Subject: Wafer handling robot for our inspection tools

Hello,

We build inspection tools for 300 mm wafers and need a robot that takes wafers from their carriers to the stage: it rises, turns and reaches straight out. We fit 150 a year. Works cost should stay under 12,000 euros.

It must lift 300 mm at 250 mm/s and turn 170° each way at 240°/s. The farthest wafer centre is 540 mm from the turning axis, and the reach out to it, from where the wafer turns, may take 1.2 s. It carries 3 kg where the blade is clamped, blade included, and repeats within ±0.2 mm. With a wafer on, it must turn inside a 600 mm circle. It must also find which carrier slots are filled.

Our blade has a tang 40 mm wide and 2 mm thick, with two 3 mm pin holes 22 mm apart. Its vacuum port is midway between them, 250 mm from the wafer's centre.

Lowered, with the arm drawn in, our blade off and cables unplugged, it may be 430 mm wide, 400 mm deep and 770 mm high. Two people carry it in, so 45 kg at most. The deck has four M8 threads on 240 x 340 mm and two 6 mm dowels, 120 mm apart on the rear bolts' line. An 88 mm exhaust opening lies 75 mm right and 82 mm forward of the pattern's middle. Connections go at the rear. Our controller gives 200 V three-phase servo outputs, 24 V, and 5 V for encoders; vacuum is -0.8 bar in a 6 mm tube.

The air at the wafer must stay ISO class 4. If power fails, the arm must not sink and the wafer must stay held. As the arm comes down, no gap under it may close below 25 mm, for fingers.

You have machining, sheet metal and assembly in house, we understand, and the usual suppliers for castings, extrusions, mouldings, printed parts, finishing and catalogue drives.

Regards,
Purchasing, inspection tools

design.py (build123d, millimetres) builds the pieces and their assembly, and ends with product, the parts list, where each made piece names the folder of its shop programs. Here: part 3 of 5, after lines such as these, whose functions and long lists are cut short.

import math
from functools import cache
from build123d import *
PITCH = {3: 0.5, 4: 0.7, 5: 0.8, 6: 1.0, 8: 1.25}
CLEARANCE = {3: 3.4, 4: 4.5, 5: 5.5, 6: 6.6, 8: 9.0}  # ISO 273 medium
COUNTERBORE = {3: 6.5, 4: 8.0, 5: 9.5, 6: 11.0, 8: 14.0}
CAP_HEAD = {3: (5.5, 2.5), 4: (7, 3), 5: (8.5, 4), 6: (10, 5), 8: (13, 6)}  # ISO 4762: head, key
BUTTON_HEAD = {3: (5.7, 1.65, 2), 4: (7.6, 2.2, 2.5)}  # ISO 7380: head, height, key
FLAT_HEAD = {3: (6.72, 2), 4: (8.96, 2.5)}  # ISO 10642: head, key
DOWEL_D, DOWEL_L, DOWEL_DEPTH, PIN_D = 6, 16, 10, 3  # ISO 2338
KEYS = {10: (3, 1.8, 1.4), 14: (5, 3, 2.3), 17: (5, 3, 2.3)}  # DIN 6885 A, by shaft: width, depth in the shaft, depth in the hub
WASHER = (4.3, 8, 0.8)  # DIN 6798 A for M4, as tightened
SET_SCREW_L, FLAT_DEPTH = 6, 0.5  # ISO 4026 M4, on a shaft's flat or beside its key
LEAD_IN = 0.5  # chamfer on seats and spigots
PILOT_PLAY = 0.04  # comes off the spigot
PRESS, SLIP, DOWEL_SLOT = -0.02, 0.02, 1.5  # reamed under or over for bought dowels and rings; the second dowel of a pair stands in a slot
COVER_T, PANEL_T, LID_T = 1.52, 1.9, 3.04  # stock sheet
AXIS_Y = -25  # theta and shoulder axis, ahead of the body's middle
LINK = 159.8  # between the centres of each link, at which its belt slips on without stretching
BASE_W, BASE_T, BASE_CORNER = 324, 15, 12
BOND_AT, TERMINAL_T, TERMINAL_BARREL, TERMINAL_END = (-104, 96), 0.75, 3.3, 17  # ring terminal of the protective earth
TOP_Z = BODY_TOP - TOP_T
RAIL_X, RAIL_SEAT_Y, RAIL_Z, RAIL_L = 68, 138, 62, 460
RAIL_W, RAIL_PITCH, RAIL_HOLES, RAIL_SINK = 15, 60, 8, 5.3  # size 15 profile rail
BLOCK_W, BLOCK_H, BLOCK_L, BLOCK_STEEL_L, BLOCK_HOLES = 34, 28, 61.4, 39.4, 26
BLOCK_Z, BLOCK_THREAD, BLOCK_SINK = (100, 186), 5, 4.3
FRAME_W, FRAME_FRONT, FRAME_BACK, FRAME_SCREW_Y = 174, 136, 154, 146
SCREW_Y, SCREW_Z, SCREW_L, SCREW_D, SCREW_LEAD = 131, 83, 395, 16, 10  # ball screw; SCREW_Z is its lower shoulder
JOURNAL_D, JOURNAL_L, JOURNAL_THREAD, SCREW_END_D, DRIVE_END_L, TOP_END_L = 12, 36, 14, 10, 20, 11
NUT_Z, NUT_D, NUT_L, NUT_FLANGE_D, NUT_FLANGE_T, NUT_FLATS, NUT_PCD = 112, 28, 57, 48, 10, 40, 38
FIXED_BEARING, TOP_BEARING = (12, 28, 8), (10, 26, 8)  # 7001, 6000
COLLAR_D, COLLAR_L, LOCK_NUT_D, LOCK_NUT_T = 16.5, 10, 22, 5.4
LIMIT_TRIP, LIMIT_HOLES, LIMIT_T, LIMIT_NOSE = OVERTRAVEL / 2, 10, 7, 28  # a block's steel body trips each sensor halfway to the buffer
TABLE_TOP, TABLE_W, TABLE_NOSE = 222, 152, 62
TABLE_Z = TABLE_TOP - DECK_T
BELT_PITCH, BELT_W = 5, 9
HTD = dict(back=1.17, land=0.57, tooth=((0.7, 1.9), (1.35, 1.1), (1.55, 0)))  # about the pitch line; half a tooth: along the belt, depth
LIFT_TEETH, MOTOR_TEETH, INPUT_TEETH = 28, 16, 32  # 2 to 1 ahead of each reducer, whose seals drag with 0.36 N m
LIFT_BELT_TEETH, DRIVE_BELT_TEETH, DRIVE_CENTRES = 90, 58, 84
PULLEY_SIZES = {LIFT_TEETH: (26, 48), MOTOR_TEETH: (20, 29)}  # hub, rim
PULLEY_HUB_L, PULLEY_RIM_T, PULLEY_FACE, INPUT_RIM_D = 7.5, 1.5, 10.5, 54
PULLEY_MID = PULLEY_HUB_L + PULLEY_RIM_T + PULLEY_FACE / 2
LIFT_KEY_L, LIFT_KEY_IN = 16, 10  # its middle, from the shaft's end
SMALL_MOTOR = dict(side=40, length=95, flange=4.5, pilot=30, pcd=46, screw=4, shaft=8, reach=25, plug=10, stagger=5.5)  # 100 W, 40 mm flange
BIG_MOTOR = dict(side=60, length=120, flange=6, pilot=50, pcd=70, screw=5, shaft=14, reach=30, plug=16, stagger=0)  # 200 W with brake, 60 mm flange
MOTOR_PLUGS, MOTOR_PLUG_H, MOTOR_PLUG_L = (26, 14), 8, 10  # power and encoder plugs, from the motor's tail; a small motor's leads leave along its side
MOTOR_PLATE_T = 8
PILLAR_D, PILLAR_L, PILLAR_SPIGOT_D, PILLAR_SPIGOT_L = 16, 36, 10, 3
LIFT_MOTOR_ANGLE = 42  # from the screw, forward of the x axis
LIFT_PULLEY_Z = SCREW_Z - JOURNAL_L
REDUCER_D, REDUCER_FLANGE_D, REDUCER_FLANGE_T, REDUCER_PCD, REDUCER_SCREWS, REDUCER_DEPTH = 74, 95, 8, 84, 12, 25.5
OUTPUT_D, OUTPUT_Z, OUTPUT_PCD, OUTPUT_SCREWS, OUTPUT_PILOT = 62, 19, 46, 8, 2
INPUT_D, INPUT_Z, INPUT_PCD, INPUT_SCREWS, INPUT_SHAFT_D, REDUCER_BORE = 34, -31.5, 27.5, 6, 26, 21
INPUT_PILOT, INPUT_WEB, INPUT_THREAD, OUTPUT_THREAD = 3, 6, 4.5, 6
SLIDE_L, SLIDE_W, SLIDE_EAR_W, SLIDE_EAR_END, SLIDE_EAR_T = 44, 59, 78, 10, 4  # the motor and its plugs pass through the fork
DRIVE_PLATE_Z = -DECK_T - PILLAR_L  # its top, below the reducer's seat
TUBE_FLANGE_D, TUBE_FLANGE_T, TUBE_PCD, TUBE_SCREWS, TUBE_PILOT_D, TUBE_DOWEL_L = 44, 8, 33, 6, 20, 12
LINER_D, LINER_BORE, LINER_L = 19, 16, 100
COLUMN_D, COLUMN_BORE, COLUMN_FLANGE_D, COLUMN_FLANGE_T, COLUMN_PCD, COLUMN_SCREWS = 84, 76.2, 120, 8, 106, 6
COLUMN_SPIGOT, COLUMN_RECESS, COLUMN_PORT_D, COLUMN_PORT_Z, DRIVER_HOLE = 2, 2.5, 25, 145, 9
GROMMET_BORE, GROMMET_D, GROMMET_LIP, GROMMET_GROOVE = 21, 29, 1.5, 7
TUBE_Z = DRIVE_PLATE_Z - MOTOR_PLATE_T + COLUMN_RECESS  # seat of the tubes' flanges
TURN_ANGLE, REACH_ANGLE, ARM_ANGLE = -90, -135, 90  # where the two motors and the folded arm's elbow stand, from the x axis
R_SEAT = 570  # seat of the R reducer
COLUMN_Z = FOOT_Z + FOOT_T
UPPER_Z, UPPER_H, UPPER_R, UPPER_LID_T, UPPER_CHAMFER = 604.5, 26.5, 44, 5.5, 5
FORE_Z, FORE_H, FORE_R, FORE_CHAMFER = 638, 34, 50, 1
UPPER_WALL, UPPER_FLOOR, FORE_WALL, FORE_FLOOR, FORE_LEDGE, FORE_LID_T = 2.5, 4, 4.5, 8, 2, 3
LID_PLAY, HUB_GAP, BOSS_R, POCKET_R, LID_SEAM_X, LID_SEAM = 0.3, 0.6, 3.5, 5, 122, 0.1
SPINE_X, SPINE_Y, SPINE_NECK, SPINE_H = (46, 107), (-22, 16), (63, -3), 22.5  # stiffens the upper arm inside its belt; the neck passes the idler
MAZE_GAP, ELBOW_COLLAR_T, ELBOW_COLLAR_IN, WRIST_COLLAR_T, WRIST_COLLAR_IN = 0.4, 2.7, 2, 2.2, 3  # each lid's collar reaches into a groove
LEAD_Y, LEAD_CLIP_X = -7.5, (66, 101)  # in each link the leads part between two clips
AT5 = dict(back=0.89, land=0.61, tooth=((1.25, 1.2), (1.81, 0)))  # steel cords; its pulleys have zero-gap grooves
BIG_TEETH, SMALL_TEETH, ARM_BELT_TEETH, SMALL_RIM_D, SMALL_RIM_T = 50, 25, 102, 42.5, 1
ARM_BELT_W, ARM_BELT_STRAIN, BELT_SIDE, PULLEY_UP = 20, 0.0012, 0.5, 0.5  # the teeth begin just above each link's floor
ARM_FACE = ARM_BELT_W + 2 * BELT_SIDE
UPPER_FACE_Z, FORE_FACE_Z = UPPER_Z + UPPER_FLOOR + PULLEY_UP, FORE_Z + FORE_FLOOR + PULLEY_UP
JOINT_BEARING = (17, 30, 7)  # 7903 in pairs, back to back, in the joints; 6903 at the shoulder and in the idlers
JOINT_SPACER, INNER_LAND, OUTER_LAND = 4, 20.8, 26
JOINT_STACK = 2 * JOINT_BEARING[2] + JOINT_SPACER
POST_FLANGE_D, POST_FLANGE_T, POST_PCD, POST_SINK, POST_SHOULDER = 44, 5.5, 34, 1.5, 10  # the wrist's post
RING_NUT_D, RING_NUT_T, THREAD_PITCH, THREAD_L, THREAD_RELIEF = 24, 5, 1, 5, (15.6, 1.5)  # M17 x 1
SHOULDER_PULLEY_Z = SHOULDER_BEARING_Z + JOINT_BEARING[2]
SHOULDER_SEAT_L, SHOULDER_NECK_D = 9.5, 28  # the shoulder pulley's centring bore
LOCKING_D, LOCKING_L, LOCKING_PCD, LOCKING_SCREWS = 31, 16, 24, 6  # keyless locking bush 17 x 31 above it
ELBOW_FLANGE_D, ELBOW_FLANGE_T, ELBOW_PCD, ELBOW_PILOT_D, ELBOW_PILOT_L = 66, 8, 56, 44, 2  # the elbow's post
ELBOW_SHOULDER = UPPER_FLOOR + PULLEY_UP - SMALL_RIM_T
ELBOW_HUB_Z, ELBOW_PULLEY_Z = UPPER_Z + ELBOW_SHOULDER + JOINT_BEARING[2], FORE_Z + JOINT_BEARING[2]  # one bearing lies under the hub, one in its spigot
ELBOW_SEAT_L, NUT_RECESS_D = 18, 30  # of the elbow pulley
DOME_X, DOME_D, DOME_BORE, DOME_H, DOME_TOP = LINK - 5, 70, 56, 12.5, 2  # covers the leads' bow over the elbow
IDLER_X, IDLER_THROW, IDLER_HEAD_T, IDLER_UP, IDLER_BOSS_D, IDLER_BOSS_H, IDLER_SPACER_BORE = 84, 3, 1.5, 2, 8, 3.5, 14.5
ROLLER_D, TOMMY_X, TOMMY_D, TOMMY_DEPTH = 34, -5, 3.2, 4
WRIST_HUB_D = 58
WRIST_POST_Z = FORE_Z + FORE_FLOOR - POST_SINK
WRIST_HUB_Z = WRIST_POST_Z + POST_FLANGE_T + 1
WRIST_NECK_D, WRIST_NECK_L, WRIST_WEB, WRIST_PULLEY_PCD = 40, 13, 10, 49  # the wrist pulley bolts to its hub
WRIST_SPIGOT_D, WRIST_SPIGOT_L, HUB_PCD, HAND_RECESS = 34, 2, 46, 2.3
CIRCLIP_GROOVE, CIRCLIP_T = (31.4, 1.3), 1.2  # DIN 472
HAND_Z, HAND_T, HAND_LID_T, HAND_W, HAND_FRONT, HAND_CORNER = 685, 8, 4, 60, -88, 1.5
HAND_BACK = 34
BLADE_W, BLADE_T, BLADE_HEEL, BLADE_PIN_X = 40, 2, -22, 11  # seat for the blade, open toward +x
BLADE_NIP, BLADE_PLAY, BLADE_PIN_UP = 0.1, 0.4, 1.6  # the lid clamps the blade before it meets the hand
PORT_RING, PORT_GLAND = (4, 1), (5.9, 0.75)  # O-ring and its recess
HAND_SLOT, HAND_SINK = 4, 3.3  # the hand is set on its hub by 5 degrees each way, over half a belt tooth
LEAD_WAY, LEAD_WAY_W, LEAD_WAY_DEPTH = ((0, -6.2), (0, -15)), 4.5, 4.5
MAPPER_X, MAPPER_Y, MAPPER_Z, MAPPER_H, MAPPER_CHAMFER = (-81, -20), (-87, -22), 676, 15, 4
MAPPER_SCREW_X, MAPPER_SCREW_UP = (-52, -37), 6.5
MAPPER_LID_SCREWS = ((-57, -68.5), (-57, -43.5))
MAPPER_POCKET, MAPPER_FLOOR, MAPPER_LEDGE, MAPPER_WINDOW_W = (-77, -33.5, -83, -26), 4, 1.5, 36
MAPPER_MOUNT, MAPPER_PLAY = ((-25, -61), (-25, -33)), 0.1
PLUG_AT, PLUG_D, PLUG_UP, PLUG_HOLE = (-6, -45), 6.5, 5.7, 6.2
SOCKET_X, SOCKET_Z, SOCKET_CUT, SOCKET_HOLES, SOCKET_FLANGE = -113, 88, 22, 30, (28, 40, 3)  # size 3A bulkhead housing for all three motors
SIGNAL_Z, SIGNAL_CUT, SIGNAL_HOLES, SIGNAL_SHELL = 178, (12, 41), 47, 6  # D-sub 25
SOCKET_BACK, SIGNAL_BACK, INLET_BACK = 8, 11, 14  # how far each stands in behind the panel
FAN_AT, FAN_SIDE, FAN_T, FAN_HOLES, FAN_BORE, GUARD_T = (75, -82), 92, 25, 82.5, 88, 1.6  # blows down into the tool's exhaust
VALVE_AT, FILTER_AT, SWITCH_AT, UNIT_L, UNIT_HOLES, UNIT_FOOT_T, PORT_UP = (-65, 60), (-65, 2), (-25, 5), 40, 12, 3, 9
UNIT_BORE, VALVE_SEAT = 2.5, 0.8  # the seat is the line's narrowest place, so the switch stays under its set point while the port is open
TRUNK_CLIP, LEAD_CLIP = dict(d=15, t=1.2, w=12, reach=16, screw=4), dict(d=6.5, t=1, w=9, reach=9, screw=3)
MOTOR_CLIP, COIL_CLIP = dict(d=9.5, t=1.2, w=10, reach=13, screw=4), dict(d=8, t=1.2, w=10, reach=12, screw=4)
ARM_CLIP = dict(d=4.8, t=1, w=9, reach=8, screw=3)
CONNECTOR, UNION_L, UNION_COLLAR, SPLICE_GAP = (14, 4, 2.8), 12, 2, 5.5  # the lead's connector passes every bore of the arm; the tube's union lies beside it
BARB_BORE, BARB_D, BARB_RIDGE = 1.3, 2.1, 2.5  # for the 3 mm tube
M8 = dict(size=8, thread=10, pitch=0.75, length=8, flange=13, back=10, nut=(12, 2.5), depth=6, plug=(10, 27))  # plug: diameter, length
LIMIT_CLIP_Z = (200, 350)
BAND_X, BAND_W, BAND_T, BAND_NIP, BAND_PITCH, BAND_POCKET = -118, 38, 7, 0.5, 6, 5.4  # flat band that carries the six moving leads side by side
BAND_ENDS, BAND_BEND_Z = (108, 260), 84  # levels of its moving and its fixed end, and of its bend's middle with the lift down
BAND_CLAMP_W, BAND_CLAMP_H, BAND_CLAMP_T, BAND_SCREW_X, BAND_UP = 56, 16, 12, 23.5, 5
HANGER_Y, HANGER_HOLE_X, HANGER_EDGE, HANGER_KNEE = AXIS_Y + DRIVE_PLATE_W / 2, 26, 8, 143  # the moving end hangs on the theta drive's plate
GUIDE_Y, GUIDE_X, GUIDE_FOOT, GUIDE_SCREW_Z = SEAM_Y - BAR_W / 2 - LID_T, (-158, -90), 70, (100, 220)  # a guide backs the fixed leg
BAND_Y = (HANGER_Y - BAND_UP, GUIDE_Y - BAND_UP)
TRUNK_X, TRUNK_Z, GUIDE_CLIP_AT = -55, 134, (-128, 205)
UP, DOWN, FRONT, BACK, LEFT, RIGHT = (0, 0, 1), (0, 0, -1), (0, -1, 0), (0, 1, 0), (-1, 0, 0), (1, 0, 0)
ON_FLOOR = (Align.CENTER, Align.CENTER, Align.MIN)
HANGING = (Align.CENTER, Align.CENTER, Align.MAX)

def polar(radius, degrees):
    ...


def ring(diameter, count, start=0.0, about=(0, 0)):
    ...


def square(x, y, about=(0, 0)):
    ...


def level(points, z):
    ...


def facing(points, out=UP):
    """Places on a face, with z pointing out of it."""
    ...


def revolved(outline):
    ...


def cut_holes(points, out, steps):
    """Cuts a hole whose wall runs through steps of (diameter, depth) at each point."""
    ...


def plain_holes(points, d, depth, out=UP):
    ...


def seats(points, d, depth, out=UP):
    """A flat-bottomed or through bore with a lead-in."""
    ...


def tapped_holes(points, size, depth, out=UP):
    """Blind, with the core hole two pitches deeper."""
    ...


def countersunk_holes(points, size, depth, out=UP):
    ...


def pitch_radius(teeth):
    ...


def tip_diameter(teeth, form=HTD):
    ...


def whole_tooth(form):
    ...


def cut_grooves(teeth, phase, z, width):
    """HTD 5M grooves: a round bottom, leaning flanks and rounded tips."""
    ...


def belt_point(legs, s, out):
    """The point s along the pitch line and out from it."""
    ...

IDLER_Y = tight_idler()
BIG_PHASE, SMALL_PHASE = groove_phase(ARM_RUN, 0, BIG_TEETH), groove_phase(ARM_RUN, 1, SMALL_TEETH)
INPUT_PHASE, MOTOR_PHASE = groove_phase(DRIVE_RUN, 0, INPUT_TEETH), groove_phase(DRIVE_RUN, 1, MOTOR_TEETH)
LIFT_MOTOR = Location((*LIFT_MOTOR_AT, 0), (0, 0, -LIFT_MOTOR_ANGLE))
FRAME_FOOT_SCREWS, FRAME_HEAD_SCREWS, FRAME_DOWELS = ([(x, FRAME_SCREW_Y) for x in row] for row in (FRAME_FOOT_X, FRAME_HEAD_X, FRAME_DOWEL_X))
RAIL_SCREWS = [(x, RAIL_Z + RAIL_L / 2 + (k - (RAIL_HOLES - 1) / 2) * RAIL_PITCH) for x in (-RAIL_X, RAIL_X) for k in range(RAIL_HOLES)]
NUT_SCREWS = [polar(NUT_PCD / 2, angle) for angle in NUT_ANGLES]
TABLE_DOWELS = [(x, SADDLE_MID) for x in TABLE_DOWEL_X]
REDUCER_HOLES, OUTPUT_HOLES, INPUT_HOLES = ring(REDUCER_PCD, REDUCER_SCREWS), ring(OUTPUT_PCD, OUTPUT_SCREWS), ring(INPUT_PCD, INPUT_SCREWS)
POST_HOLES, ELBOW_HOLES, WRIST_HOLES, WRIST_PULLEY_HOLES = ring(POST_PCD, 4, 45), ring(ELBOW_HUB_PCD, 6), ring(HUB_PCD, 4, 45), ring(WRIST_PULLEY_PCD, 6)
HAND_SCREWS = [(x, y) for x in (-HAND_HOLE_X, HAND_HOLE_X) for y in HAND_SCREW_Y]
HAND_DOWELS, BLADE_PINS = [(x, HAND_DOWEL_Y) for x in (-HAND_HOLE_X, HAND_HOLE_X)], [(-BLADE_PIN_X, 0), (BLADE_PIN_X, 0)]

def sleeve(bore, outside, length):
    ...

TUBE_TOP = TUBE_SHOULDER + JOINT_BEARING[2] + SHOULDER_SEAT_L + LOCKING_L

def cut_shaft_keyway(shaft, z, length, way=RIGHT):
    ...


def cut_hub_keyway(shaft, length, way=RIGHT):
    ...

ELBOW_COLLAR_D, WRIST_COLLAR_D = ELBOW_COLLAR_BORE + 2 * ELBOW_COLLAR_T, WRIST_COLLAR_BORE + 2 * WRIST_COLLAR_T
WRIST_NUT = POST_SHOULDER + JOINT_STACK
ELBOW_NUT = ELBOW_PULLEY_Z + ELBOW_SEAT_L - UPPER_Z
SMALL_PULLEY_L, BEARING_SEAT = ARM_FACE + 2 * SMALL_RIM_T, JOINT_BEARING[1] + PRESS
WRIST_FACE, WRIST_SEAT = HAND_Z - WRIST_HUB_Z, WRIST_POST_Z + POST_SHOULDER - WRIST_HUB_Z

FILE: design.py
WRIST_HUB = [(BEARING_SEAT, 0, LEAD_IN), (WRIST_NECK_D - PILOT_PLAY, 0, LEAD_IN), (WRIST_NECK_D - PILOT_PLAY, WRIST_NECK_L), (WRIST_HUB_D, WRIST_NECK_L, 0.3),
             (WRIST_HUB_D, WRIST_FACE, LEAD_IN), (WRIST_SPIGOT_D - PILOT_PLAY, WRIST_FACE), (WRIST_SPIGOT_D - PILOT_PLAY, WRIST_FACE + WRIST_SPIGOT_L, LEAD_IN),
             (OUTER_LAND, WRIST_FACE + WRIST_SPIGOT_L), (OUTER_LAND, WRIST_SEAT + JOINT_STACK), (BEARING_SEAT, WRIST_SEAT + JOINT_STACK), (BEARING_SEAT, WRIST_SEAT),
             (CIRCLIP_GROOVE[0], WRIST_SEAT), (CIRCLIP_GROOVE[0], WRIST_SEAT - CIRCLIP_GROOVE[1]), (BEARING_SEAT, WRIST_SEAT - CIRCLIP_GROOVE[1])]


def make_wrist_hub():
    """Both outer rings are pressed in; the circlip is only their safeguard."""
    with BuildPart() as hub:
        add(revolved(WRIST_HUB))
        tapped_holes(level(WRIST_HOLES, WRIST_FACE), 3, 8)
        tapped_holes(level(WRIST_PULLEY_HOLES, WRIST_NECK_L), 3, 7.5, DOWN)
    return hub.part


IDLER_FOOT, IDLER_TOP = IDLER_BOSS_H + 0.5, IDLER_UP + 2 * JOINT_BEARING[2]
IDLER_H = IDLER_TOP + IDLER_HEAD_T
IDLER_ECCENTRIC = [(0, IDLER_FOOT), (JOINT_BEARING[0], IDLER_FOOT, 0.3), (JOINT_BEARING[0], IDLER_TOP), (INNER_LAND, IDLER_TOP), (INNER_LAND, IDLER_H, 0.3),
                   (0, IDLER_H)]
IDLER_SPACER = [(IDLER_SPACER_BORE, 0, 0.2), (INNER_LAND, 0, 0.2), (INNER_LAND, IDLER_UP), (JOINT_BEARING[0] - 0.1, IDLER_UP),
                (JOINT_BEARING[0] - 0.1, IDLER_BOSS_H, 0.3), (IDLER_SPACER_BORE, IDLER_BOSS_H)]
IDLER_ROLLER = [(BEARING_SEAT, PULLEY_UP, LEAD_IN), (ROLLER_D, PULLEY_UP, 0.3), (ROLLER_D, PULLEY_UP + ARM_FACE, 0.3), (OUTER_LAND, PULLEY_UP + ARM_FACE, 0.3),
                (OUTER_LAND, IDLER_TOP), (BEARING_SEAT, IDLER_TOP)]


def make_idler_roller():
    """Pressed over both bearings, it carries the belt's whole width."""
    return revolved(IDLER_ROLLER)


def make_idler_eccentric():
    """Turned about its offset screw with a pin from above, it moves the idler into the belt; the screw then clamps head, inner rings and spacer."""
    with BuildPart() as eccentric:
        add(revolved(IDLER_ECCENTRIC))
        plain_holes([(IDLER_THROW, 0, IDLER_H)], 4.2, IDLER_H)
        plain_holes([(TOMMY_X, 0, IDLER_H)], TOMMY_D, TOMMY_DEPTH)
    return eccentric.part


def make_idler_spacer():
    return revolved(IDLER_SPACER)

# ================================================================ hand; origin on the wrist axis, x along the reach
def hand_outline():
    with BuildSketch() as outline:
        with Locations((0, HAND_FRONT)):
            Rectangle(HAND_W, HAND_BACK - HAND_FRONT, align=(Align.CENTER, Align.MIN))
        chamfer(outline.vertices(), HAND_CORNER)
    return outline.sketch


def make_hand():
    with BuildPart() as hand:
        extrude(hand_outline(), amount=HAND_T)
        seats([(0, 0, 0)], WRIST_SPIGOT_D, HAND_RECESS, DOWN)
        for width, depth in ((COUNTERBORE[3], HAND_SINK), (CLEARANCE[3], HAND_T)):
            with BuildSketch(Plane.XY.offset(HAND_T)):
                with PolarLocations(HUB_PCD / 2, len(WRIST_HOLES), 45):
                    SlotCenterToCenter(HAND_SLOT, width, rotation=90)
            extrude(amount=-depth, mode=Mode.SUBTRACT)
        countersunk_holes(level(MAPPER_MOUNT, HAND_T), 3, HAND_T)
        plain_holes(level(HAND_SCREWS, HAND_T), 3, HAND_T)
        plain_holes(level(HAND_DOWELS + BLADE_PINS, HAND_T), PIN_D + PRESS, HAND_T)
        plain_holes([(0, 0, HAND_T)], 3, HAND_T)  # vacuum port, tapped for the barb
        plain_holes([(0, 0, HAND_T)], *PORT_GLAND)
        with BuildSketch(Plane.XY.offset(HAND_T)):  # the mapping sensor's lead comes up here
            SlotCenterPoint(Vector(LEAD_WAY[0]) / 2 + Vector(LEAD_WAY[1]) / 2, LEAD_WAY[1], LEAD_WAY_W)
        extrude(amount=-HAND_T, mode=Mode.SUBTRACT)
        with BuildSketch(Plane.XY.offset(HAND_T)):
            SlotCenterPoint(Vector(LEAD_WAY[1]) / 2 + Vector(PLUG_AT) / 2, PLUG_AT, LEAD_WAY_W)
        extrude(amount=-LEAD_WAY_DEPTH, mode=Mode.SUBTRACT)
        plain_holes([(*PLUG_AT, HAND_T)], PLUG_HOLE, HAND_T)
    return hand.part


def make_hand_lid():
    """Clamps the blade's tang onto the port."""
    with BuildPart() as lid:
        extrude(hand_outline(), amount=HAND_LID_T)
        with BuildSketch():
            with Locations((BLADE_HEEL, 0)):
                RectangleRounded(HAND_W + BLADE_W, BLADE_W + BLADE_PLAY, POCKET_R, align=(Align.MIN, Align.CENTER))
        extrude(amount=BLADE_T - BLADE_NIP, mode=Mode.SUBTRACT)
        countersunk_holes(level(HAND_SCREWS, HAND_LID_T), 3, HAND_LID_T)
        plain_holes(level(HAND_DOWELS, HAND_LID_T), PIN_D + 0.1, HAND_LID_T)
    return lid.part


def mapper_room(grow):
    x0, x1, y0, y1 = MAPPER_POCKET
    with BuildSketch() as room:
        with Locations(((x0 + x1) / 2, (y0 + y1) / 2)):
            RectangleRounded(x1 - x0 + 2 * grow, y1 - y0 + 2 * grow, 3.5 + grow)
    return room.sketch


def mapper_window():
    with BuildSketch() as window:
        with Locations((MAPPER_X[0], sum(MAPPER_Y) / 2)):
            RectangleRounded(18, MAPPER_WINDOW_W, 3.5)
    return window.sketch


def make_mapper_housing():
    """Hooks under the hand's edge; its sensor looks out opposite the blade."""
    (x0, x1), (y0, y1), tongue = MAPPER_X, MAPPER_Y, HAND_Z - MAPPER_Z
    with BuildPart() as housing:
        with BuildSketch():
            Polygon((x0, y0), (x1, y0), (x1, y1), (x0, y1), align=None)
        extrude(amount=MAPPER_H)
        chamfer(housing.edges().group_by(Axis.Z)[0].sort_by(Axis.X)[-1], MAPPER_CHAMFER)
        with Locations((-HAND_W / 2 - MAPPER_PLAY, 0, tongue)):
            Box(HAND_W, -4 * y0, MAPPER_H, align=(Align.MIN, Align.CENTER, Align.MIN), mode=Mode.SUBTRACT)
        extrude(Plane.XY.offset(MAPPER_H) * mapper_room(MAPPER_LEDGE), amount=-LID_T, mode=Mode.SUBTRACT)
        extrude(Plane.XY.offset(MAPPER_FLOOR) * mapper_room(0), amount=MAPPER_H, mode=Mode.SUBTRACT)
        extrude(Plane.XY.offset(MAPPER_FLOOR) * mapper_window(), amount=MAPPER_H, mode=Mode.SUBTRACT)
        plain_holes(level(MAPPER_LID_SCREWS, MAPPER_FLOOR), 3, MAPPER_FLOOR)
        plain_holes(level(MAPPER_MOUNT, tongue), 3, tongue)
        plain_holes([(x, y0, MAPPER_SCREW_UP) for x in MAPPER_SCREW_X], CLEARANCE[3], MAPPER_POCKET[2] - y0 + 2, FRONT)
        plain_holes([(x1, PLUG_AT[1], PLUG_UP)], 3.2, x1 - MAPPER_POCKET[1], RIGHT)
    return housing.part


def make_mapper_lid():
    with BuildPart() as lid:
        extrude(mapper_room(MAPPER_LEDGE - LID_PLAY), amount=LID_T)
        countersunk_holes(level(MAPPER_LID_SCREWS, LID_T), 3, LID_T)
    return lid.part


def cut_socket(key, z, depth):
    with BuildSketch(Plane.XY.offset(z)) as socket:
        RegularPolygon(key / 2, 6, major_radius=False)
    extrude(socket.sketch, amount=-depth, mode=Mode.SUBTRACT)


@cache
def cap_screw(size, length):
    head, key = CAP_HEAD[size]
    with BuildPart() as screw:
        add(revolved([(0, -length), (size, -length, 0.12 * size), (size, 0), (head, 0), (head, size, 0.1 * size), (0, size)]))
        cut_socket(key, size, 0.55 * size)
    return screw.part


@cache
def button_screw(size, length):
    head, height, key = BUTTON_HEAD[size]
    with BuildPart() as screw:
        with BuildSketch(Plane.XZ):
            with BuildLine():
                Polyline((0.2 * head, height), (0, height), (0, -length), (0.38 * size, -length), (size / 2, 0.12 * size - length), (size / 2, 0),
                         (head / 2, 0), (head / 2, 0.15 * height))
                RadiusArc((0.2 * head, height), (head / 2, 0.15 * height), 0.6 * head)
            make_face()
        revolve(axis=Axis.Z)
        cut_socket(key, height, 0.6 * height)
    return screw.part


@cache
def flat_screw(size, length):
    head, key = FLAT_HEAD[size]
    with BuildPart() as screw:
        add(revolved([(0, -length), (size, -length, 0.1 * size), (size, (size - head) / 2), (head, 0), (0, 0)]))
        cut_socket(key, 0, 0.4 * size)
    return screw.part


@cache
def dowel(d, length):
    return revolved([(0, 0), (d, 0, d / 10), (d, length, d / 10), (0, length)])


@cache
def hexagon(flats, height, bore):
    with BuildPart() as nut:
        with BuildSketch():
            RegularPolygon(flats / 2, 6, major_radius=False)
            Circle(bore / 2, mode=Mode.SUBTRACT)
        extrude(amount=height)
    return nut.part


@cache
def tube(bore, outside, length):
    return revolved([(bore, 0), (outside, 0), (outside, length), (bore, length)])


@cache
def inner_ring(bore, outside, width):
    race = bore + 0.32 * (outside - bore)
    return revolved([(bore, 0, 0.3), (race, 0), (race, width), (bore, width, 0.3)])


@cache
def outer_ring(bore, outside, width):
    """With the balls and shields."""
    race, shield = outside - 0.3 * (outside - bore), bore + 0.32 * (outside - bore) + 0.1
    return revolved([(shield, 0.3), (race, 0.3), (race, 0), (outside, 0, 0.3), (outside, width, 0.3), (race, width), (race, width - 0.3),
                     (shield, width - 0.3)])


def make_idler_bearing():
    bore, outside, width = JOINT_BEARING
    inner, outer = bore + 0.32 * (outside - bore), outside - 0.3 * (outside - bore)
    return revolved([(bore, 0, 0.3), (inner, 0), (inner, 0.3), (outer, 0.3), (outer, 0), (outside, 0), (outside, width), (outer, width), (outer, width - 0.3),
                     (inner, width - 0.3), (inner, width), (bore, width, 0.3)])


def make_lock_nut():
    with BuildPart() as nut:
        add(revolved([(JOURNAL_D, 0), (COLLAR_D, 0), (LOCK_NUT_D, 1), (LOCK_NUT_D, LOCK_NUT_T, 0.3), (JOURNAL_D, LOCK_NUT_T)]))
        with PolarLocations(LOCK_NUT_D / 2, 4, start_angle=45):
            Box(4, 3, LOCK_NUT_T, align=ON_FLOOR, mode=Mode.SUBTRACT)
    return nut.part


@cache
def circlip(bore, outside, thickness):
    with BuildPart() as clip:
        add(tube(bore, outside, thickness))
        Box(outside, 0.2 * bore, thickness, align=(Align.MIN, Align.CENTER, Align.MIN), mode=Mode.SUBTRACT)
    return clip.part


def make_key(shaft, length):
    """Lies along x on the floor of its keyway."""
    width = KEYS[shaft][0]
    with BuildPart() as key:
        with BuildSketch():
            SlotOverall(length, width)
        extrude(amount=width)
        chamfer(key.faces().sort_by(Axis.Z)[0].edges() + key.faces().sort_by(Axis.Z)[-1].edges(), 0.25)
    return key.part


@cache
def standoff(size, flats, length, stud, depth):
    core, relief = size - 1.3 * PITCH[size], -1.5 * PITCH[size]
    with BuildPart() as post:
        Cylinder(0.59 * flats, length, align=ON_FLOOR)
        chamfer(post.edges().filter_by(GeomType.CIRCLE), 0.08 * flats)
        with BuildSketch():
            RegularPolygon(flats / 2, 6, major_radius=False, rotation=30)
        extrude(amount=length, mode=Mode.INTERSECT)
        add(revolved([(0, -stud), (size, -stud, 0.6 * PITCH[size]), (size, relief), (core, relief), (core, 0), (0, 0)]))
        plain_holes([(0, 0, length)], size, depth)
    return post.part


def rail_section(play):
    w, waist, h = RAIL_W / 2 + play, 5.5 + play, RAIL_W
    half = [(w, -play), (w, 0.45 * h), (waist, 0.58 * h), (waist, 0.68 * h), (w, 0.8 * h), (w, 0.95 * h + play), (w - 0.75, h + play)]
    with BuildSketch(Plane.YZ) as section:
        Polygon(*half, *[(-y, z) for y, z in half[::-1]], align=None)
    return section.sketch


def make_rail():
    with BuildPart() as rail:
        extrude(rail_section(0), amount=RAIL_L / 2, both=True)
        cut_holes([(z - RAIL_Z - RAIL_L / 2, 0, RAIL_W) for _, z in RAIL_SCREWS[:RAIL_HOLES]], UP,
                  [(7.5, 0), (7.5, RAIL_SINK), (CLEARANCE[4], RAIL_SINK), (CLEARANCE[4], RAIL_W)])
    return rail.part


def make_rail_block():
    with BuildPart() as block:
        with Locations((0, 0, 4.3)):
            Box(BLOCK_STEEL_L, BLOCK_W, BLOCK_H - 4.3, align=ON_FLOOR)
            Box(BLOCK_L, BLOCK_W - 1, BLOCK_H - 5.5, align=ON_FLOOR)  # end caps and seals
        extrude(rail_section(0.15), amount=BLOCK_L, both=True, mode=Mode.SUBTRACT)
        plain_holes(level(square(BLOCK_HOLES / 2, BLOCK_HOLES / 2), BLOCK_H), 4, BLOCK_THREAD)
    return block.part


def make_ball_screw():
    """Origin on the lower shoulder."""
    end, groove = -JOURNAL_L - DRIVE_END_L, SCREW_L + TOP_BEARING[2]
    with BuildPart() as screw:
        add(revolved([(0, end), (SCREW_END_D, end, LEAD_IN), (SCREW_END_D, -JOURNAL_L), (JOURNAL_D, -JOURNAL_L), (JOURNAL_D, 0), (SCREW_D, 0),
                      (SCREW_D, SCREW_L, 0.8), (SCREW_END_D, SCREW_L), (SCREW_END_D, groove),
                      (9.6, groove), (9.6, groove + 1.1), (SCREW_END_D, groove + 1.1), (SCREW_END_D, SCREW_L + TOP_END_L, LEAD_IN), (0, SCREW_L + TOP_END_L)]))
        cut_shaft_keyway(SCREW_END_D, end + LIFT_KEY_IN, LIFT_KEY_L, LEFT)
    return screw.part


def make_ball_nut():
    with BuildPart() as nut:
        Cylinder(NUT_FLANGE_D / 2, NUT_FLANGE_T, align=HANGING)
        Box(NUT_FLANGE_D, NUT_FLATS, NUT_FLANGE_T, align=HANGING, mode=Mode.INTERSECT)
        Cylinder(NUT_D / 2, NUT_L - NUT_FLANGE_T, align=ON_FLOOR)
        chamfer(nut.edges().sort_by(Axis.Z)[-1], 0.8)
        plain_holes(level(NUT_SCREWS, 0), CLEARANCE[5], NUT_FLANGE_T)
        Hole(SCREW_D / 2 + 0.2)
    return nut.part


def make_reducer_housing():
    with BuildPart() as housing:
        add(revolved([(INPUT_SHAFT_D + 0.9, -REDUCER_DEPTH), (REDUCER_D, -REDUCER_DEPTH, 0.8), (REDUCER_D, 0), (REDUCER_FLANGE_D, 0),
                      (REDUCER_FLANGE_D, REDUCER_FLANGE_T), (REDUCER_D, REDUCER_FLANGE_T),
                      (REDUCER_D, OUTPUT_Z - 3, 0.8), (OUTPUT_D + 0.4, OUTPUT_Z - 3), (OUTPUT_D + 0.4, 2), (INPUT_SHAFT_D + 0.9, 2)]))
        plain_holes(level(REDUCER_HOLES, REDUCER_FLANGE_T), 3.5, REDUCER_FLANGE_T)
    return housing.part


def make_reducer_output():
    with BuildPart() as output:
        add(revolved([(INPUT_SHAFT_D + 0.4, 2.2), (OUTPUT_D, 2.2), (OUTPUT_D, OUTPUT_Z, LEAD_IN), (INPUT_SHAFT_D + 0.4, OUTPUT_Z)]))
        plain_holes(level(OUTPUT_HOLES, OUTPUT_Z), 4, OUTPUT_THREAD)
    return output.part


def make_reducer_input():
    with BuildPart() as shaft:
        add(revolved([(REDUCER_BORE, INPUT_Z), (INPUT_D, INPUT_Z), (INPUT_D, -REDUCER_DEPTH - 0.2), (INPUT_SHAFT_D, -REDUCER_DEPTH - 0.2),
                      (INPUT_SHAFT_D, OUTPUT_Z + 1, LEAD_IN), (REDUCER_BORE, OUTPUT_Z + 1)]))
        plain_holes(level(INPUT_HOLES, INPUT_Z), 3, INPUT_THREAD, DOWN)
    return shaft.part


def servo_case(motor):
    """The flange lies on z = 0 with the shaft up; the plugs face -x."""
    side, length, holes = motor["side"], motor["length"], ring(motor["pcd"], 4, 45)
    with BuildPart() as case:
        with BuildSketch() as section:
            Rectangle(side, side)
            chamfer(section.vertices(), side / 16)
        extrude(amount=-length)
        plain_holes(level(holes, -motor["flange"]), 2.5 * motor["screw"], length)  # room for the screws' heads
        plain_holes(level(holes, 0), CLEARANCE[motor["screw"]], length)
        with BuildSketch(Plane.XY.offset(-motor["flange"])):
            with Locations(*square(side / 2, side / 2)):
                Rectangle(side - motor["pcd"] / math.sqrt(2) + 4, side - motor["pcd"] / math.sqrt(2) + 4)
        extrude(amount=-length, mode=Mode.SUBTRACT)
        Cylinder(motor["pilot"] / 2, 2.5, align=ON_FLOOR)
        with Locations(*[(-side / 2, aside * motor["stagger"], z - length) for z, aside in zip(MOTOR_PLUGS, (-1, 1))]):
            Box(2 * MOTOR_PLUG_H, motor["plug"], MOTOR_PLUG_L)
        plain_holes([(0, 0, 2.5)], motor["shaft"] + 0.2, length - 20)
    return case.part


def servo_shaft(motor):
    with BuildPart() as shaft:
        add(revolved([(0, 22.7 - motor["length"]), (motor["shaft"], 22.7 - motor["length"]), (motor["shaft"], motor["reach"], LEAD_IN), (0, motor["reach"])]))
        if motor["shaft"] in KEYS:
            cut_shaft_keyway(motor["shaft"], motor["reach"] - LIFT_KEY_IN, LIFT_KEY_L, LEFT)
        else:
            with Locations((motor["shaft"] / 2 - FLAT_DEPTH, 0, 4)):  # flat for the set screw
                Box(2, motor["shaft"], motor["reach"], align=(Align.MIN, Align.CENTER, Align.MIN), mode=Mode.SUBTRACT)
    return shaft.part


def hub_pulley(teeth, bore, phase=0, flanges=2):
    """The hub's end lies on z = 0; two set screws, at x and y. A single flange is on the hub's side."""
    (hub, rim), face, blank = PULLEY_SIZES[teeth], PULLEY_HUB_L + PULLEY_RIM_T, tip_diameter(teeth) + 1
    top = face + PULLEY_FACE + PULLEY_RIM_T * (flanges - 1)
    end = [(blank, face + PULLEY_FACE), (rim, face + PULLEY_FACE), (rim, top)] if flanges == 2 else [(blank, top)]
    with BuildPart() as pulley:
        add(revolved([(bore, 0), (hub, 0), (hub, PULLEY_HUB_L), (rim, PULLEY_HUB_L), (rim, face), (blank, face), *end, (bore, top)]))
        cut_grooves(teeth, phase, face, PULLEY_FACE)
        plain_holes([(hub / 2, 0, PULLEY_HUB_L / 2)], 4, hub / 2, RIGHT)
        plain_holes([(0, hub / 2, PULLEY_HUB_L / 2)], 4, hub / 2, BACK)
        if bore in KEYS:
            cut_hub_keyway(bore, top, LEFT)
    return pulley.part


def make_input_pulley():
    """Origin on the end of the reducer's input shaft. Its one flange is above the belt, and the motor pulley's below, so each enters the belt endwise."""
    end, blank, bore = -PULLEY_RIM_T - PULLEY_FACE, tip_diameter(INPUT_TEETH) + 1, REDUCER_BORE + 0.5
    with BuildPart() as pulley:
        add(revolved([(bore, -INPUT_WEB), (INPUT_D + 0.5, -INPUT_WEB), (INPUT_D + 0.5, end), (blank, end), (blank, -PULLEY_RIM_T), (INPUT_RIM_D, -PULLEY_RIM_T),
                      (INPUT_RIM_D, INPUT_PILOT, 0.3), (INPUT_D, INPUT_PILOT, LEAD_IN), (INPUT_D, 0), (bore, 0)]))
        cut_grooves(INPUT_TEETH, INPUT_PHASE, end, PULLEY_FACE)
        plain_holes(level(INPUT_HOLES, 0), CLEARANCE[3], INPUT_WEB)
    return pulley.part


def cut_zero_gap_grooves(teeth, phase, z, width):
    """AT5 grooves that the belt's teeth fill."""
    radius, tooth = pitch_radius(teeth), whole_tooth(AT5)
    with BuildSketch(Plane.XY.offset(z)) as grooves:
        with PolarLocations(0, teeth, phase):
            Polygon(*[polar(radius - AT5["land"] - depth, math.degrees(along / radius)) for along, depth in [(tooth[0][0], -0.5), *tooth, (tooth[-1][0], -0.5)]][::-1],
                    align=None)
    extrude(grooves.sketch, amount=width, mode=Mode.SUBTRACT)


def flanged_teeth(low):
    """Outside of a small arm pulley whose lower flange begins at low."""
    tip, start = tip_diameter(SMALL_TEETH, AT5), low + SMALL_RIM_T
    return [(SMALL_RIM_D, low), (SMALL_RIM_D, start), (tip, start), (tip, start + ARM_FACE), (SMALL_RIM_D, start + ARM_FACE), (SMALL_RIM_D, low + SMALL_PULLEY_L)]


def make_shoulder_pulley():
    """Locked to the turret's tube, inside the upper arm."""
    bore, tip, low = JOINT_BEARING[0], tip_diameter(BIG_TEETH, AT5), UPPER_FACE_Z - SHOULDER_PULLEY_Z
    with BuildPart() as pulley:
        add(revolved([(bore, 0, 0.3), (INNER_LAND, 0), (INNER_LAND, 0.5), (SHOULDER_NECK_D, 0.5), (SHOULDER_NECK_D, low), (tip, low), (tip, low + ARM_FACE),
                      (LOCKING_D, low + ARM_FACE, 1), (LOCKING_D, SHOULDER_SEAT_L), (bore, SHOULDER_SEAT_L)]))
        cut_zero_gap_grooves(BIG_TEETH, BIG_PHASE + ARM_ANGLE - REACH_ANGLE, low, ARM_FACE)
    return pulley.part


def make_locking_bush():
    """Its screws draw slit cones together, which grip tube and pulley without play; the cones are drawn as one ring"""
    head, key = CAP_HEAD[3]
    with BuildPart() as bush:
        add(revolved(sleeve(JOINT_BEARING[0], LOCKING_D, LOCKING_L)))
        Box(LOCKING_D, 1, LOCKING_L, align=(Align.MIN, Align.CENTER, Align.MIN), mode=Mode.SUBTRACT)
        with BuildSketch(Plane.XY.offset(LOCKING_L)):
            with Locations(*ring(LOCKING_PCD, LOCKING_SCREWS, 180 / LOCKING_SCREWS)):
                Circle(head / 2)
                RegularPolygon(key / 2, 6, major_radius=False, mode=Mode.SUBTRACT)
        extrude(amount=3)
    return bush.part


def make_elbow_pulley():
    """Slides onto the upper arm's post and its key, inside the forearm; the ring nut clamps it, and through it the bearings' inner rings."""
    bore, low = JOINT_BEARING[0], FORE_FACE_Z - SMALL_RIM_T - ELBOW_PULLEY_Z
    with BuildPart() as pulley:
        add(revolved([(bore, 0, 0.3), (INNER_LAND, 0), (INNER_LAND, low), *flanged_teeth(low), (NUT_RECESS_D, low + SMALL_PULLEY_L), (NUT_RECESS_D, ELBOW_SEAT_L),
                      (bore, ELBOW_SEAT_L)]))
        cut_zero_gap_grooves(SMALL_TEETH, SMALL_PHASE, low + SMALL_RIM_T, ARM_FACE)
        cut_hub_keyway(JOINT_BEARING[0], ELBOW_SEAT_L)
    return pulley.part


def make_elbow_hub_pulley():
    with BuildPart() as pulley:
        add(revolved([(BEARING_SEAT, 0, 0.3), *flanged_teeth(0), (BEARING_SEAT, SMALL_PULLEY_L, 0.3)]))
        cut_zero_gap_grooves(SMALL_TEETH, SMALL_PHASE, SMALL_RIM_T, ARM_FACE)
    return pulley.part


def make_wrist_pulley():
    """Its upper recess takes the lid's collar, its lower one the screws' heads and the post's flange."""
    tip, seat, recess = tip_diameter(BIG_TEETH, AT5), WRIST_HUB_Z + WRIST_NECK_L - FORE_FACE_Z, WRIST_COLLAR_D + 2 * MAZE_GAP
    with BuildPart() as pulley:
        add(revolved([(WRIST_HUB_D, 0), (tip, 0), (tip, ARM_FACE), (recess, ARM_FACE, 0.3), (recess, seat), (WRIST_NECK_D, seat, LEAD_IN),
                      (WRIST_NECK_D, seat - WRIST_WEB), (WRIST_HUB_D, seat - WRIST_WEB)]))
        cut_zero_gap_grooves(BIG_TEETH, BIG_PHASE + ARM_ANGLE, 0, ARM_FACE)
        plain_holes(level(WRIST_PULLEY_HOLES, seat), CLEARANCE[3], WRIST_WEB)
    return pulley.part


def make_set_screw():
    with BuildPart() as screw:
        add(revolved([(0, -SET_SCREW_L), (4, -SET_SCREW_L, 0.7), (4, 0), (0, 0)]))
        cut_socket(2, 0, 2.5)
    return screw.part


def timing_belt(legs, teeth, form=HTD, width=BELT_W):
    back, land, tooth = form["back"], form["land"], whole_tooth(form)
    with BuildPart() as belt:
        with BuildSketch():
            with BuildLine():
                s = 0
                for leg in legs:
                    arc = leg["r"] * leg["wrap"]
                    ThreePointArc(*(belt_point(legs, s + part * arc, back) for part in (0, 0.5, 1)))
                    Line(belt_point(legs, s + arc, back), belt_point(legs, s + arc + leg["span"], back))
                    s += arc + leg["span"]
            make_face()
            Polygon(*[belt_point(legs, k * BELT_PITCH + along, -land - depth) for k in range(teeth) for along, depth in tooth], align=None,
                    mode=Mode.SUBTRACT)
        extrude(amount=width / 2, both=True)
    return belt.part


def make_limit_sensor():
    """Flat inductive switch; it lies on z = 0 and senses through that side at its -y end."""
    with BuildPart() as sensor:
        with Locations((0, -LIMIT_NOSE, 0)):
            Box(16, 34, LIMIT_T, align=(Align.CENTER, Align.MIN, Align.MIN))
        plain_holes([(side * LIMIT_HOLES / 2, 0, LIMIT_T) for side in (-1, 1)], CLEARANCE[3], LIMIT_T)
    return sensor.part


def make_fan():
    """Its outlet lies on z = 0."""
    with BuildPart() as fan:
        with BuildSketch(Plane.XY, Plane.XY.offset(FAN_T - 4)):
            RectangleRounded(FAN_SIDE, FAN_SIDE, 4)
        extrude(amount=4)
        Cylinder(FAN_SIDE / 2 - 0.2, FAN_T, align=ON_FLOOR)
        Cylinder(FAN_BORE / 2, FAN_T, align=ON_FLOOR, mode=Mode.SUBTRACT)
        Cylinder(18.5, FAN_T - 1, align=ON_FLOOR)
        for angle in (0, 90):
            Box(FAN_SIDE - 2, 4, 3, rotation=(0, 0, angle), align=ON_FLOOR)
        with Locations((0, 0, FAN_T / 2 + 1)):
            with PolarLocations(29.5, 7):
                Box(25, 22, 1.2, rotation=(45, 0, 0))
        plain_holes(level(square(FAN_HOLES / 2, FAN_HOLES / 2), FAN_T), 4.3, FAN_T)
    return fan.part


def make_fan_guard():
    """Wire rings on two spokes; drawn flat"""
    eyes = square(FAN_HOLES / 2, FAN_HOLES / 2)
    with BuildPart() as guard:
        with BuildSketch():
            for radius in range(FAN_BORE // 2, 4, -7):
                Circle(radius)
                Circle(radius - GUARD_T, mode=Mode.SUBTRACT)
            for angle in (-45, 45):
                Rectangle(FAN_HOLES * math.sqrt(2), GUARD_T, rotation=angle)
            with Locations(*eyes):
                Circle(4)
        extrude(amount=GUARD_T)
        plain_holes(level(eyes, GUARD_T), CLEARANCE[4], GUARD_T)
    return guard.part


def make_motor_socket():
    """Its flange lies on the panel's outside, z = 0; the keyed plug comes from +z, and the wires are crimped inside the insert."""
    width, height, thickness = SOCKET_FLANGE
    insert = SOCKET_CUT - 1
    with BuildPart() as socket:
        with BuildSketch():
            RectangleRounded(width, height, 6)
        extrude(amount=thickness)
        with BuildSketch():
            RectangleRounded(insert + 3, insert + 3, 3.5)
        extrude(amount=23)
        with BuildSketch(Plane.XY.offset(10)):
            RectangleRounded(insert, insert, 2)
            with Locations((insert / 2, insert / 2)):  # key
                Rectangle(6, 6, mode=Mode.SUBTRACT)
        extrude(amount=13, mode=Mode.SUBTRACT)
        with BuildSketch():
            RectangleRounded(insert, insert, 2)
        extrude(amount=-PANEL_T - SOCKET_BACK)
        with Locations((0, 0, 10)):
            with GridLocations(4.2, 4.2, 3, 4):
                Cylinder(0.8, 8, align=ON_FLOOR)
            with Locations((-8, 0)):  # the earth pin leads
                Cylinder(0.8, 11, align=ON_FLOOR)
        with Locations((0, 0, 16)):  # for the hood's locking lever
            with GridLocations(insert + 5, 0, 2, 1):
                Cylinder(2, 3, rotation=(0, 90, 0))
        plain_holes([(0, side * SOCKET_HOLES / 2, thickness) for side in (-1, 1)], CLEARANCE[3], thickness)
    return socket.part


def make_cable_band():
    """Hangs in a U from its two clamps; x runs across it."""
    (near, far), (moving, standing) = BAND_Y, BAND_ENDS
    with BuildPart() as band:
        with BuildLine(Plane.YZ) as path:
            Line((near, moving), (near, BAND_BEND_Z))
            ThreePointArc((near, BAND_BEND_Z), ((near + far) / 2, BAND_BEND_Z - (far - near) / 2), (far, BAND_BEND_Z))
            Line((far, BAND_BEND_Z), (far, standing))
        with BuildSketch(Plane.XY.offset(moving)):
            with Locations((0, near)):
                SlotOverall(BAND_W, BAND_T)
                with GridLocations(BAND_PITCH, 0, 6, 1):
                    Circle(BAND_POCKET / 2, mode=Mode.SUBTRACT)
        sweep(path=path.line)
    return band.part


def make_band_clamp():
    """Its back lies on z = 0. The two halves squeeze the band, and are drawn as one piece"""
    with BuildPart() as clamp:
        Box(BAND_CLAMP_W, BAND_CLAMP_H, BAND_CLAMP_T, align=ON_FLOOR)
        with BuildSketch(Plane.XZ):
            with Locations((0, BAND_UP)):
                SlotOverall(BAND_W, BAND_T - BAND_NIP)
        extrude(amount=BAND_CLAMP_H, both=True, mode=Mode.SUBTRACT)
        plain_holes([(side * BAND_SCREW_X, 0, BAND_CLAMP_T) for side in (-1, 1)], 4, BAND_CLAMP_T)
    return clamp.part


def make_lock_washer():
    with BuildPart() as washer:
        add(tube(*WASHER))
        with PolarLocations(WASHER[1] / 2, 11):
            Box(2, 0.3, WASHER[2], align=ON_FLOOR, mode=Mode.SUBTRACT)
    return washer.part


def make_ring_terminal():
    """The wire leaves along +x."""
    with BuildPart() as terminal:
        with BuildSketch():
            Circle(4)
            Rectangle(6.8, 0.85 * TERMINAL_BARREL, align=(Align.MIN, Align.CENTER))
            Circle(WASHER[0] / 2, mode=Mode.SUBTRACT)
        extrude(amount=TERMINAL_T)
        with Locations(*facing([(6.2, 0, TERMINAL_BARREL / 2)], RIGHT)):
            add(tube(TERMINAL_BARREL - 2 * TERMINAL_T, TERMINAL_BARREL, 4.8))
    return terminal.part


def make_terminal_sleeve():
    with BuildPart() as sleeve:
        with BuildSketch(Plane.YZ.offset(TERMINAL_END - 10)):
            with Locations((0, TERMINAL_BARREL / 2)):
                Circle(TERMINAL_BARREL / 2 + 0.5)
                Circle(TERMINAL_BARREL / 2 + 0.03, mode=Mode.SUBTRACT)
        extrude(amount=10)
        fillet(sleeve.edges().filter_by(GeomType.CIRCLE).group_by(Axis.X)[-1].sort_by(SortBy.RADIUS)[-1], 0.2)
    return sleeve.part


def make_grommet():
    """Its outer lip lies on z = 0."""
    low = -GROMMET_GROOVE
    return revolved([(GROMMET_BORE, low - GROMMET_LIP, 0.5), (GROMMET_D, low - GROMMET_LIP, 0.5), (GROMMET_D, low), (COLUMN_PORT_D, low), (COLUMN_PORT_D, 0),
                     (GROMMET_D, 0), (GROMMET_D, GROMMET_LIP, 0.5), (GROMMET_BORE, GROMMET_LIP, 0.5)])


def make_signal_socket():
    """D-sub 25, its flange behind the panel."""
    with BuildPart() as socket:
        Box(12.5, 53, 4, align=HANGING)
        Box(10.5, 40, SIGNAL_BACK, align=HANGING)
        with BuildSketch() as shell:
            Polygon((-4.2, -19.5), (4.2, -18), (4.2, 18), (-4.2, 19.5), align=None)
            fillet(shell.vertices(), 2)
        extrude(amount=SIGNAL_SHELL)
        plain_holes([(0, side * SIGNAL_HOLES / 2, 0) for side in (-1, 1)], 3, 4)
    return socket.part


def make_vacuum_inlet():
    return revolved([(6, -INLET_BACK), (11, -INLET_BACK), (11, -4), (18, -4), (18, 0), (14, 0), (14, 12), (11, 12), (11, 15), (6, 15)])


def panel_socket(kind):
    """Its flange lies behind the panel, on z = 0; the plug screws in from +z."""
    mouth = kind["length"] - kind["depth"] - 1
    return revolved([(0, -kind["back"]), (kind["size"], -kind["back"]), (kind["size"], -3), (kind["flange"], -3), (kind["flange"], 0), (kind["thread"], 0),
                     (kind["thread"], kind["length"], 0.3), (kind["size"], kind["length"]), (kind["size"], mouth), (0, mouth)])


def cable_plug(kind):
    """Moulded onto its lead; its coupling screw bears on the socket at z = 0."""
    across, length = kind["plug"]
    return revolved([(0, -kind["depth"]), (kind["size"], -kind["depth"], LEAD_IN), (kind["size"], 0), (across, 0), (across, 0.6 * length),
                     (0.6 * across, length), (0, length)])


def make_tube_bulkhead():
    """Its flange lies behind the panel, on z = 0."""
    back, front = M8["back"], M8["length"]
    return revolved([(UNIT_BORE, -back), (M8["size"], -back), (M8["size"], -3), (M8["flange"], -3), (M8["flange"], 0), (M8["thread"], 0),
                     (M8["thread"], front, 0.3), (UNIT_BORE, front)])


def make_lead_connector():
    """Plug and socket, latched together, along x; drawn as one piece"""
    with BuildPart() as connector:
        Box(*CONNECTOR)
        chamfer(connector.edges().filter_by(Axis.X), 0.3)
    return connector.part


def make_tube_union():
    half = [(BARB_D, UNION_COLLAR / 2), (BARB_D, UNION_L / 2 - 2), (BARB_RIDGE, UNION_L / 2 - 2), (BARB_D - 0.2, UNION_L / 2), (BARB_BORE, UNION_L / 2)]
    return revolved([*[(d, -z) for d, z in half[::-1]], (2 * UNION_COLLAR, -UNION_COLLAR / 2), (2 * UNION_COLLAR, UNION_COLLAR / 2), *half])

def vacuum_unit(bore=UNIT_BORE):
    """A block with a push-in port at each end along y, and a screwed foot."""
    with BuildPart() as unit:
        Box(16, UNIT_L - 10, 2 * PORT_UP, align=ON_FLOOR)
        Box(2 * UNIT_HOLES + 7, 10, UNIT_FOOT_T, align=ON_FLOOR)
        with Locations((0, 0, PORT_UP)):
            Cylinder(5.5, UNIT_L, rotation=(90, 0, 0))
        plain_holes([(side * UNIT_HOLES, 0, UNIT_FOOT_T) for side in (-1, 1)], CLEARANCE[3], UNIT_FOOT_T)
        plain_holes([(0, UNIT_L / 2, PORT_UP)], bore, UNIT_L, BACK)
    return unit.part


def make_vacuum_filter():
    with BuildPart() as unit:
        add(vacuum_unit())
        with Locations((0, 0, 2 * PORT_UP)):
            Cylinder(7.5, 22, align=ON_FLOOR)  # bowl
    return unit.part


def make_vacuum_valve():
    with BuildPart() as unit:
        add(vacuum_unit(VALVE_SEAT))
        with Locations((0, -7.5, 2 * PORT_UP), (0, 7.5, 2 * PORT_UP)):
            Box(14, 13, 20, align=ON_FLOOR)  # coils
    return unit.part


def make_vacuum_switch():
    with BuildPart() as unit:
        add(vacuum_unit())
        with Locations((0, 0, 2 * PORT_UP)):
            Box(14, 26, 10, align=ON_FLOOR)
    return unit.part


def p_clip(d, t, w, reach, screw):
    """The cables run along y above x = 0, the screw is at +x."""
    with BuildPart() as clip:
        with BuildSketch(Plane.XZ):
            Rectangle(reach + w / 2, 2 * t, align=Align.MIN)
            with Locations((0, d / 2 + t)):
                Circle(d / 2 + t)
                Circle(d / 2, mode=Mode.SUBTRACT)
        extrude(amount=w / 2, both=True)
        plain_holes([(reach, 0, 2 * t)], screw + 0.3, 2 * t)
    return clip.part


MAPPER_SENSOR_H = MAPPER_H - LID_T - MAPPER_FLOOR


def make_mapping_sensor():
    """In the hand's directions, on the housing's floor."""
    with BuildPart() as sensor:
        extrude(mapper_room(-0.1), amount=MAPPER_SENSOR_H)
        with Locations((MAPPER_X[0] + 3, sum(MAPPER_Y) / 2, 0)):
            Box(5, MAPPER_WINDOW_W - 1, MAPPER_SENSOR_H, align=ON_FLOOR)  # lens
        plain_holes(level(MAPPER_LID_SCREWS, MAPPER_SENSOR_H), CLEARANCE[3], MAPPER_SENSOR_H)
        plain_holes([(x, MAPPER_POCKET[2], MAPPER_SCREW_UP - MAPPER_FLOOR) for x in MAPPER_SCREW_X], 3, 5, FRONT)
    return sensor.part


def make_sensor_plug():
    """Angled; its tail goes through the housing's wall to the sensor, its lead up into the hand."""
    rise = HAND_Z - MAPPER_Z - PLUG_UP
    with BuildPart() as plug:
        with Locations((0, 0, rise)):
            Cylinder(PLUG_D / 2 + 0.2, rise + PLUG_D / 2 + 0.2, align=HANGING)
        Cylinder(PLUG_D / 2, PLUG_AT[0] - MAPPER_X[1], rotation=(0, -90, 0), align=ON_FLOOR)
        Cylinder(1.5, PLUG_AT[0] - MAPPER_POCKET[1] + 0.1, rotation=(0, -90, 0), align=ON_FLOOR)
    return plug.part


def make_barb():
    with BuildPart() as barb:
        add(hexagon(5, 2.5, BARB_BORE))
        add(revolved([(BARB_BORE, -5), (BARB_D - 0.2, -5), (BARB_RIDGE, -3), (BARB_D, -3), (BARB_D, 0), (3, 0), (3, 5.5), (BARB_BORE, 5.5)]))
    return barb.part


def make_port_ring():
    with BuildPart() as seal:
        Torus(sum(PORT_RING) / 2, PORT_RING[1] / 2)
    return seal.part


# ================================================================ where everything stands
PLACES = {}


def placed(name, piece, places):
    PLACES[name] = places
    return [place * piece for place in places]


def copies(*names):
    return [f"{name}-{k + 1}" for name in names for k in range(len(PLACES[name]))]


def within(frames, places):
    return [frame * place for frame in frames for place in places]


def on_axis(z, turn=0):
    return Location((0, AXIS_Y, z), (0, 0, turn))


def upright(points, y):
    return [(x, y, z) for x, z in points]


def sideways(points, x):
    return [(x, y, z) for y, z in points]


def on_plate(points, y, out=FRONT):
    """Places on an upright plate, with x across."""
    return [Location(Plane((x, y, z), RIGHT, out)) for x, z in points]


TURN_DRIVE, REACH_DRIVE = on_axis(TABLE_TOP, TURN_ANGLE), on_axis(R_SEAT, REACH_ANGLE)
DRIVES = [TURN_DRIVE, REACH_DRIVE]
MOTOR_FACE = DRIVE_PLATE_Z - MOTOR_PLATE_T + SLIDE_EAR_T
DRIVE_BELT_Z = INPUT_Z - PULLEY_RIM_T - PULLEY_FACE / 2
SLIDES = within(DRIVES, [Pos(DRIVE_CENTRES, 0, MOTOR_FACE)])
DRIVE_MOTORS = [SLIDES[0], SLIDES[1] * Rot(0, 0, -90)]  # the R motor's plugs face sideways, clear of the column
DRIVE_PULLEYS = within(DRIVES, [Pos(DRIVE_CENTRES, 0, DRIVE_BELT_Z - PULLEY_MID)])
LIFT_PLATE_Z = BASE_T + PILLAR_L
FLIP = Rot(180, 0, 0)
LIFT_SERVO = LIFT_MOTOR * Pos(0, 0, LIFT_PLATE_Z + MOTOR_PLATE_T) * Rot(0, 0, 90) * FLIP
SCREW = Location((0, SCREW_Y, 0), (0, 0, -LIFT_MOTOR_ANGLE))
LIFT_PULLEY, SCREW_PULLEY = LIFT_MOTOR * Pos(0, 0, LIFT_PULLEY_Z) * Rot(0, 0, 90) * FLIP, SCREW * Pos(0, 0, LIFT_PULLEY_Z) * FLIP
HUBS = [*((pulley, SMALL_MOTOR["shaft"]) for pulley in DRIVE_PULLEYS), (LIFT_PULLEY, BIG_MOTOR["shaft"]), (SCREW_PULLEY, SCREW_END_D)]
COLUMN_FOOT = on_axis(COLUMN_Z, TURN_ANGLE)
ARM = on_axis(0, ARM_ANGLE)
ELBOW = ARM * Pos(LINK, 0, 0)
TUBE, ELBOW_AXLE = REACH_DRIVE * Pos(0, 0, TUBE_Z), ELBOW * Pos(0, 0, UPPER_Z)
FLOORS = [ARM * Pos(0, 0, UPPER_Z + UPPER_FLOOR), ARM * Pos(0, 0, FORE_Z + FORE_FLOOR)]
JOINTS = [ELBOW_AXLE * Pos(0, 0, ELBOW_SHOULDER), ARM * Pos(0, 0, WRIST_POST_Z + POST_SHOULDER)]
JOINT_BEARINGS = [JOINTS[0], ELBOW * Pos(0, 0, FORE_Z), JOINTS[1], JOINTS[1] * Pos(0, 0, JOINT_BEARING[2] + JOINT_SPACER)]
RING_NUTS = [ELBOW_AXLE * Pos(0, 0, ELBOW_NUT), ARM * Pos(0, 0, WRIST_POST_Z + WRIST_NUT)]
LEAD_BUSHES = [TUBE * Pos(0, 0, -TUBE_FLANGE_T) * FLIP, TUBE * Pos(0, 0, TUBE_TOP), ELBOW_AXLE * Pos(0, 0, -ELBOW_FLANGE_T) * FLIP,
               *within(RING_NUTS, [Pos(0, 0, THREAD_L)])]
IDLERS = within(FLOORS, [Pos(IDLER_X, IDLER_Y)])
FIXED_BEARINGS = [Pos(0, SCREW_Y, SCREW_Z - k * FIXED_BEARING[2]) for k in (2, 1)]
DOWELS = level(FRAME_DOWELS, BASE_T) + level(FRAME_DOWELS, TOP_Z) + [(x, y + AXIS_Y, TABLE_Z) for x, y in TABLE_DOWELS]
HAND, MAPPER, DOME = on_axis(HAND_Z), on_axis(MAPPER_Z), ARM * Pos(DOME_X, 0, FORE_Z + FORE_H)
BOND = Location((*BOND_AT, BASE_T + WASHER[2]), (0, 0, 90))
PANEL = Location(Plane((SOCKET_X, FRAME_BACK + PANEL_T, 0), RIGHT, FRONT))
SOCKET_SCREW_Z = [SOCKET_Z + side * SOCKET_HOLES / 2 for side in (-1, 1)]
SIDES = [Pos(), Rot(0, 0, 180)]
PLATE_FACES = (HANGER_Y, GUIDE_Y)
HANGER_CLIP, GUIDE_CLIP = Location(Plane((TRUNK_X, HANGER_Y, TRUNK_Z), DOWN, FRONT)), on_plate([GUIDE_CLIP_AT], GUIDE_Y + LID_T, BACK)[0]
LEAD_CLIPS = [Location(Plane((FRAME_W / 2, FRAME_SCREW_Y - LEAD_CLIP["reach"], z), BACK, RIGHT)) for z in LIMIT_CLIP_Z]
BEDS = [ARM * Pos(0, LEAD_Y, UPPER_Z + SPINE_H), ARM * Pos(0, LEAD_Y, FORE_Z + FORE_FLOOR)]
ARM_CLIPS = within(BEDS, [Location((x, 0, 0), (0, 0, -90)) for x in LEAD_CLIP_X])
SPLICE_X, LEAD_UP, LEAD_SIDES = sum(LEAD_CLIP_X) / 2, ARM_CLIP["t"] + ARM_CLIP["d"] / 2, (1, -1)  # the side of the tube on which the sensor's lead lies
CONNECTORS, UNIONS = ([bed * Pos(SPLICE_X, way * side * SPLICE_GAP / 2, LEAD_UP) for bed, side in zip(BEDS, LEAD_SIDES)] for way in (1, -1))
COIL = on_axis(TABLE_TOP + TUBE_Z + LINER_L, TURN_ANGLE + 180)  # on the liner's end, with x toward the coil's two clips
CLIP_SEAT = math.sqrt(COLUMN_BORE ** 2 - COIL_CLIP["w"] ** 2) / 2
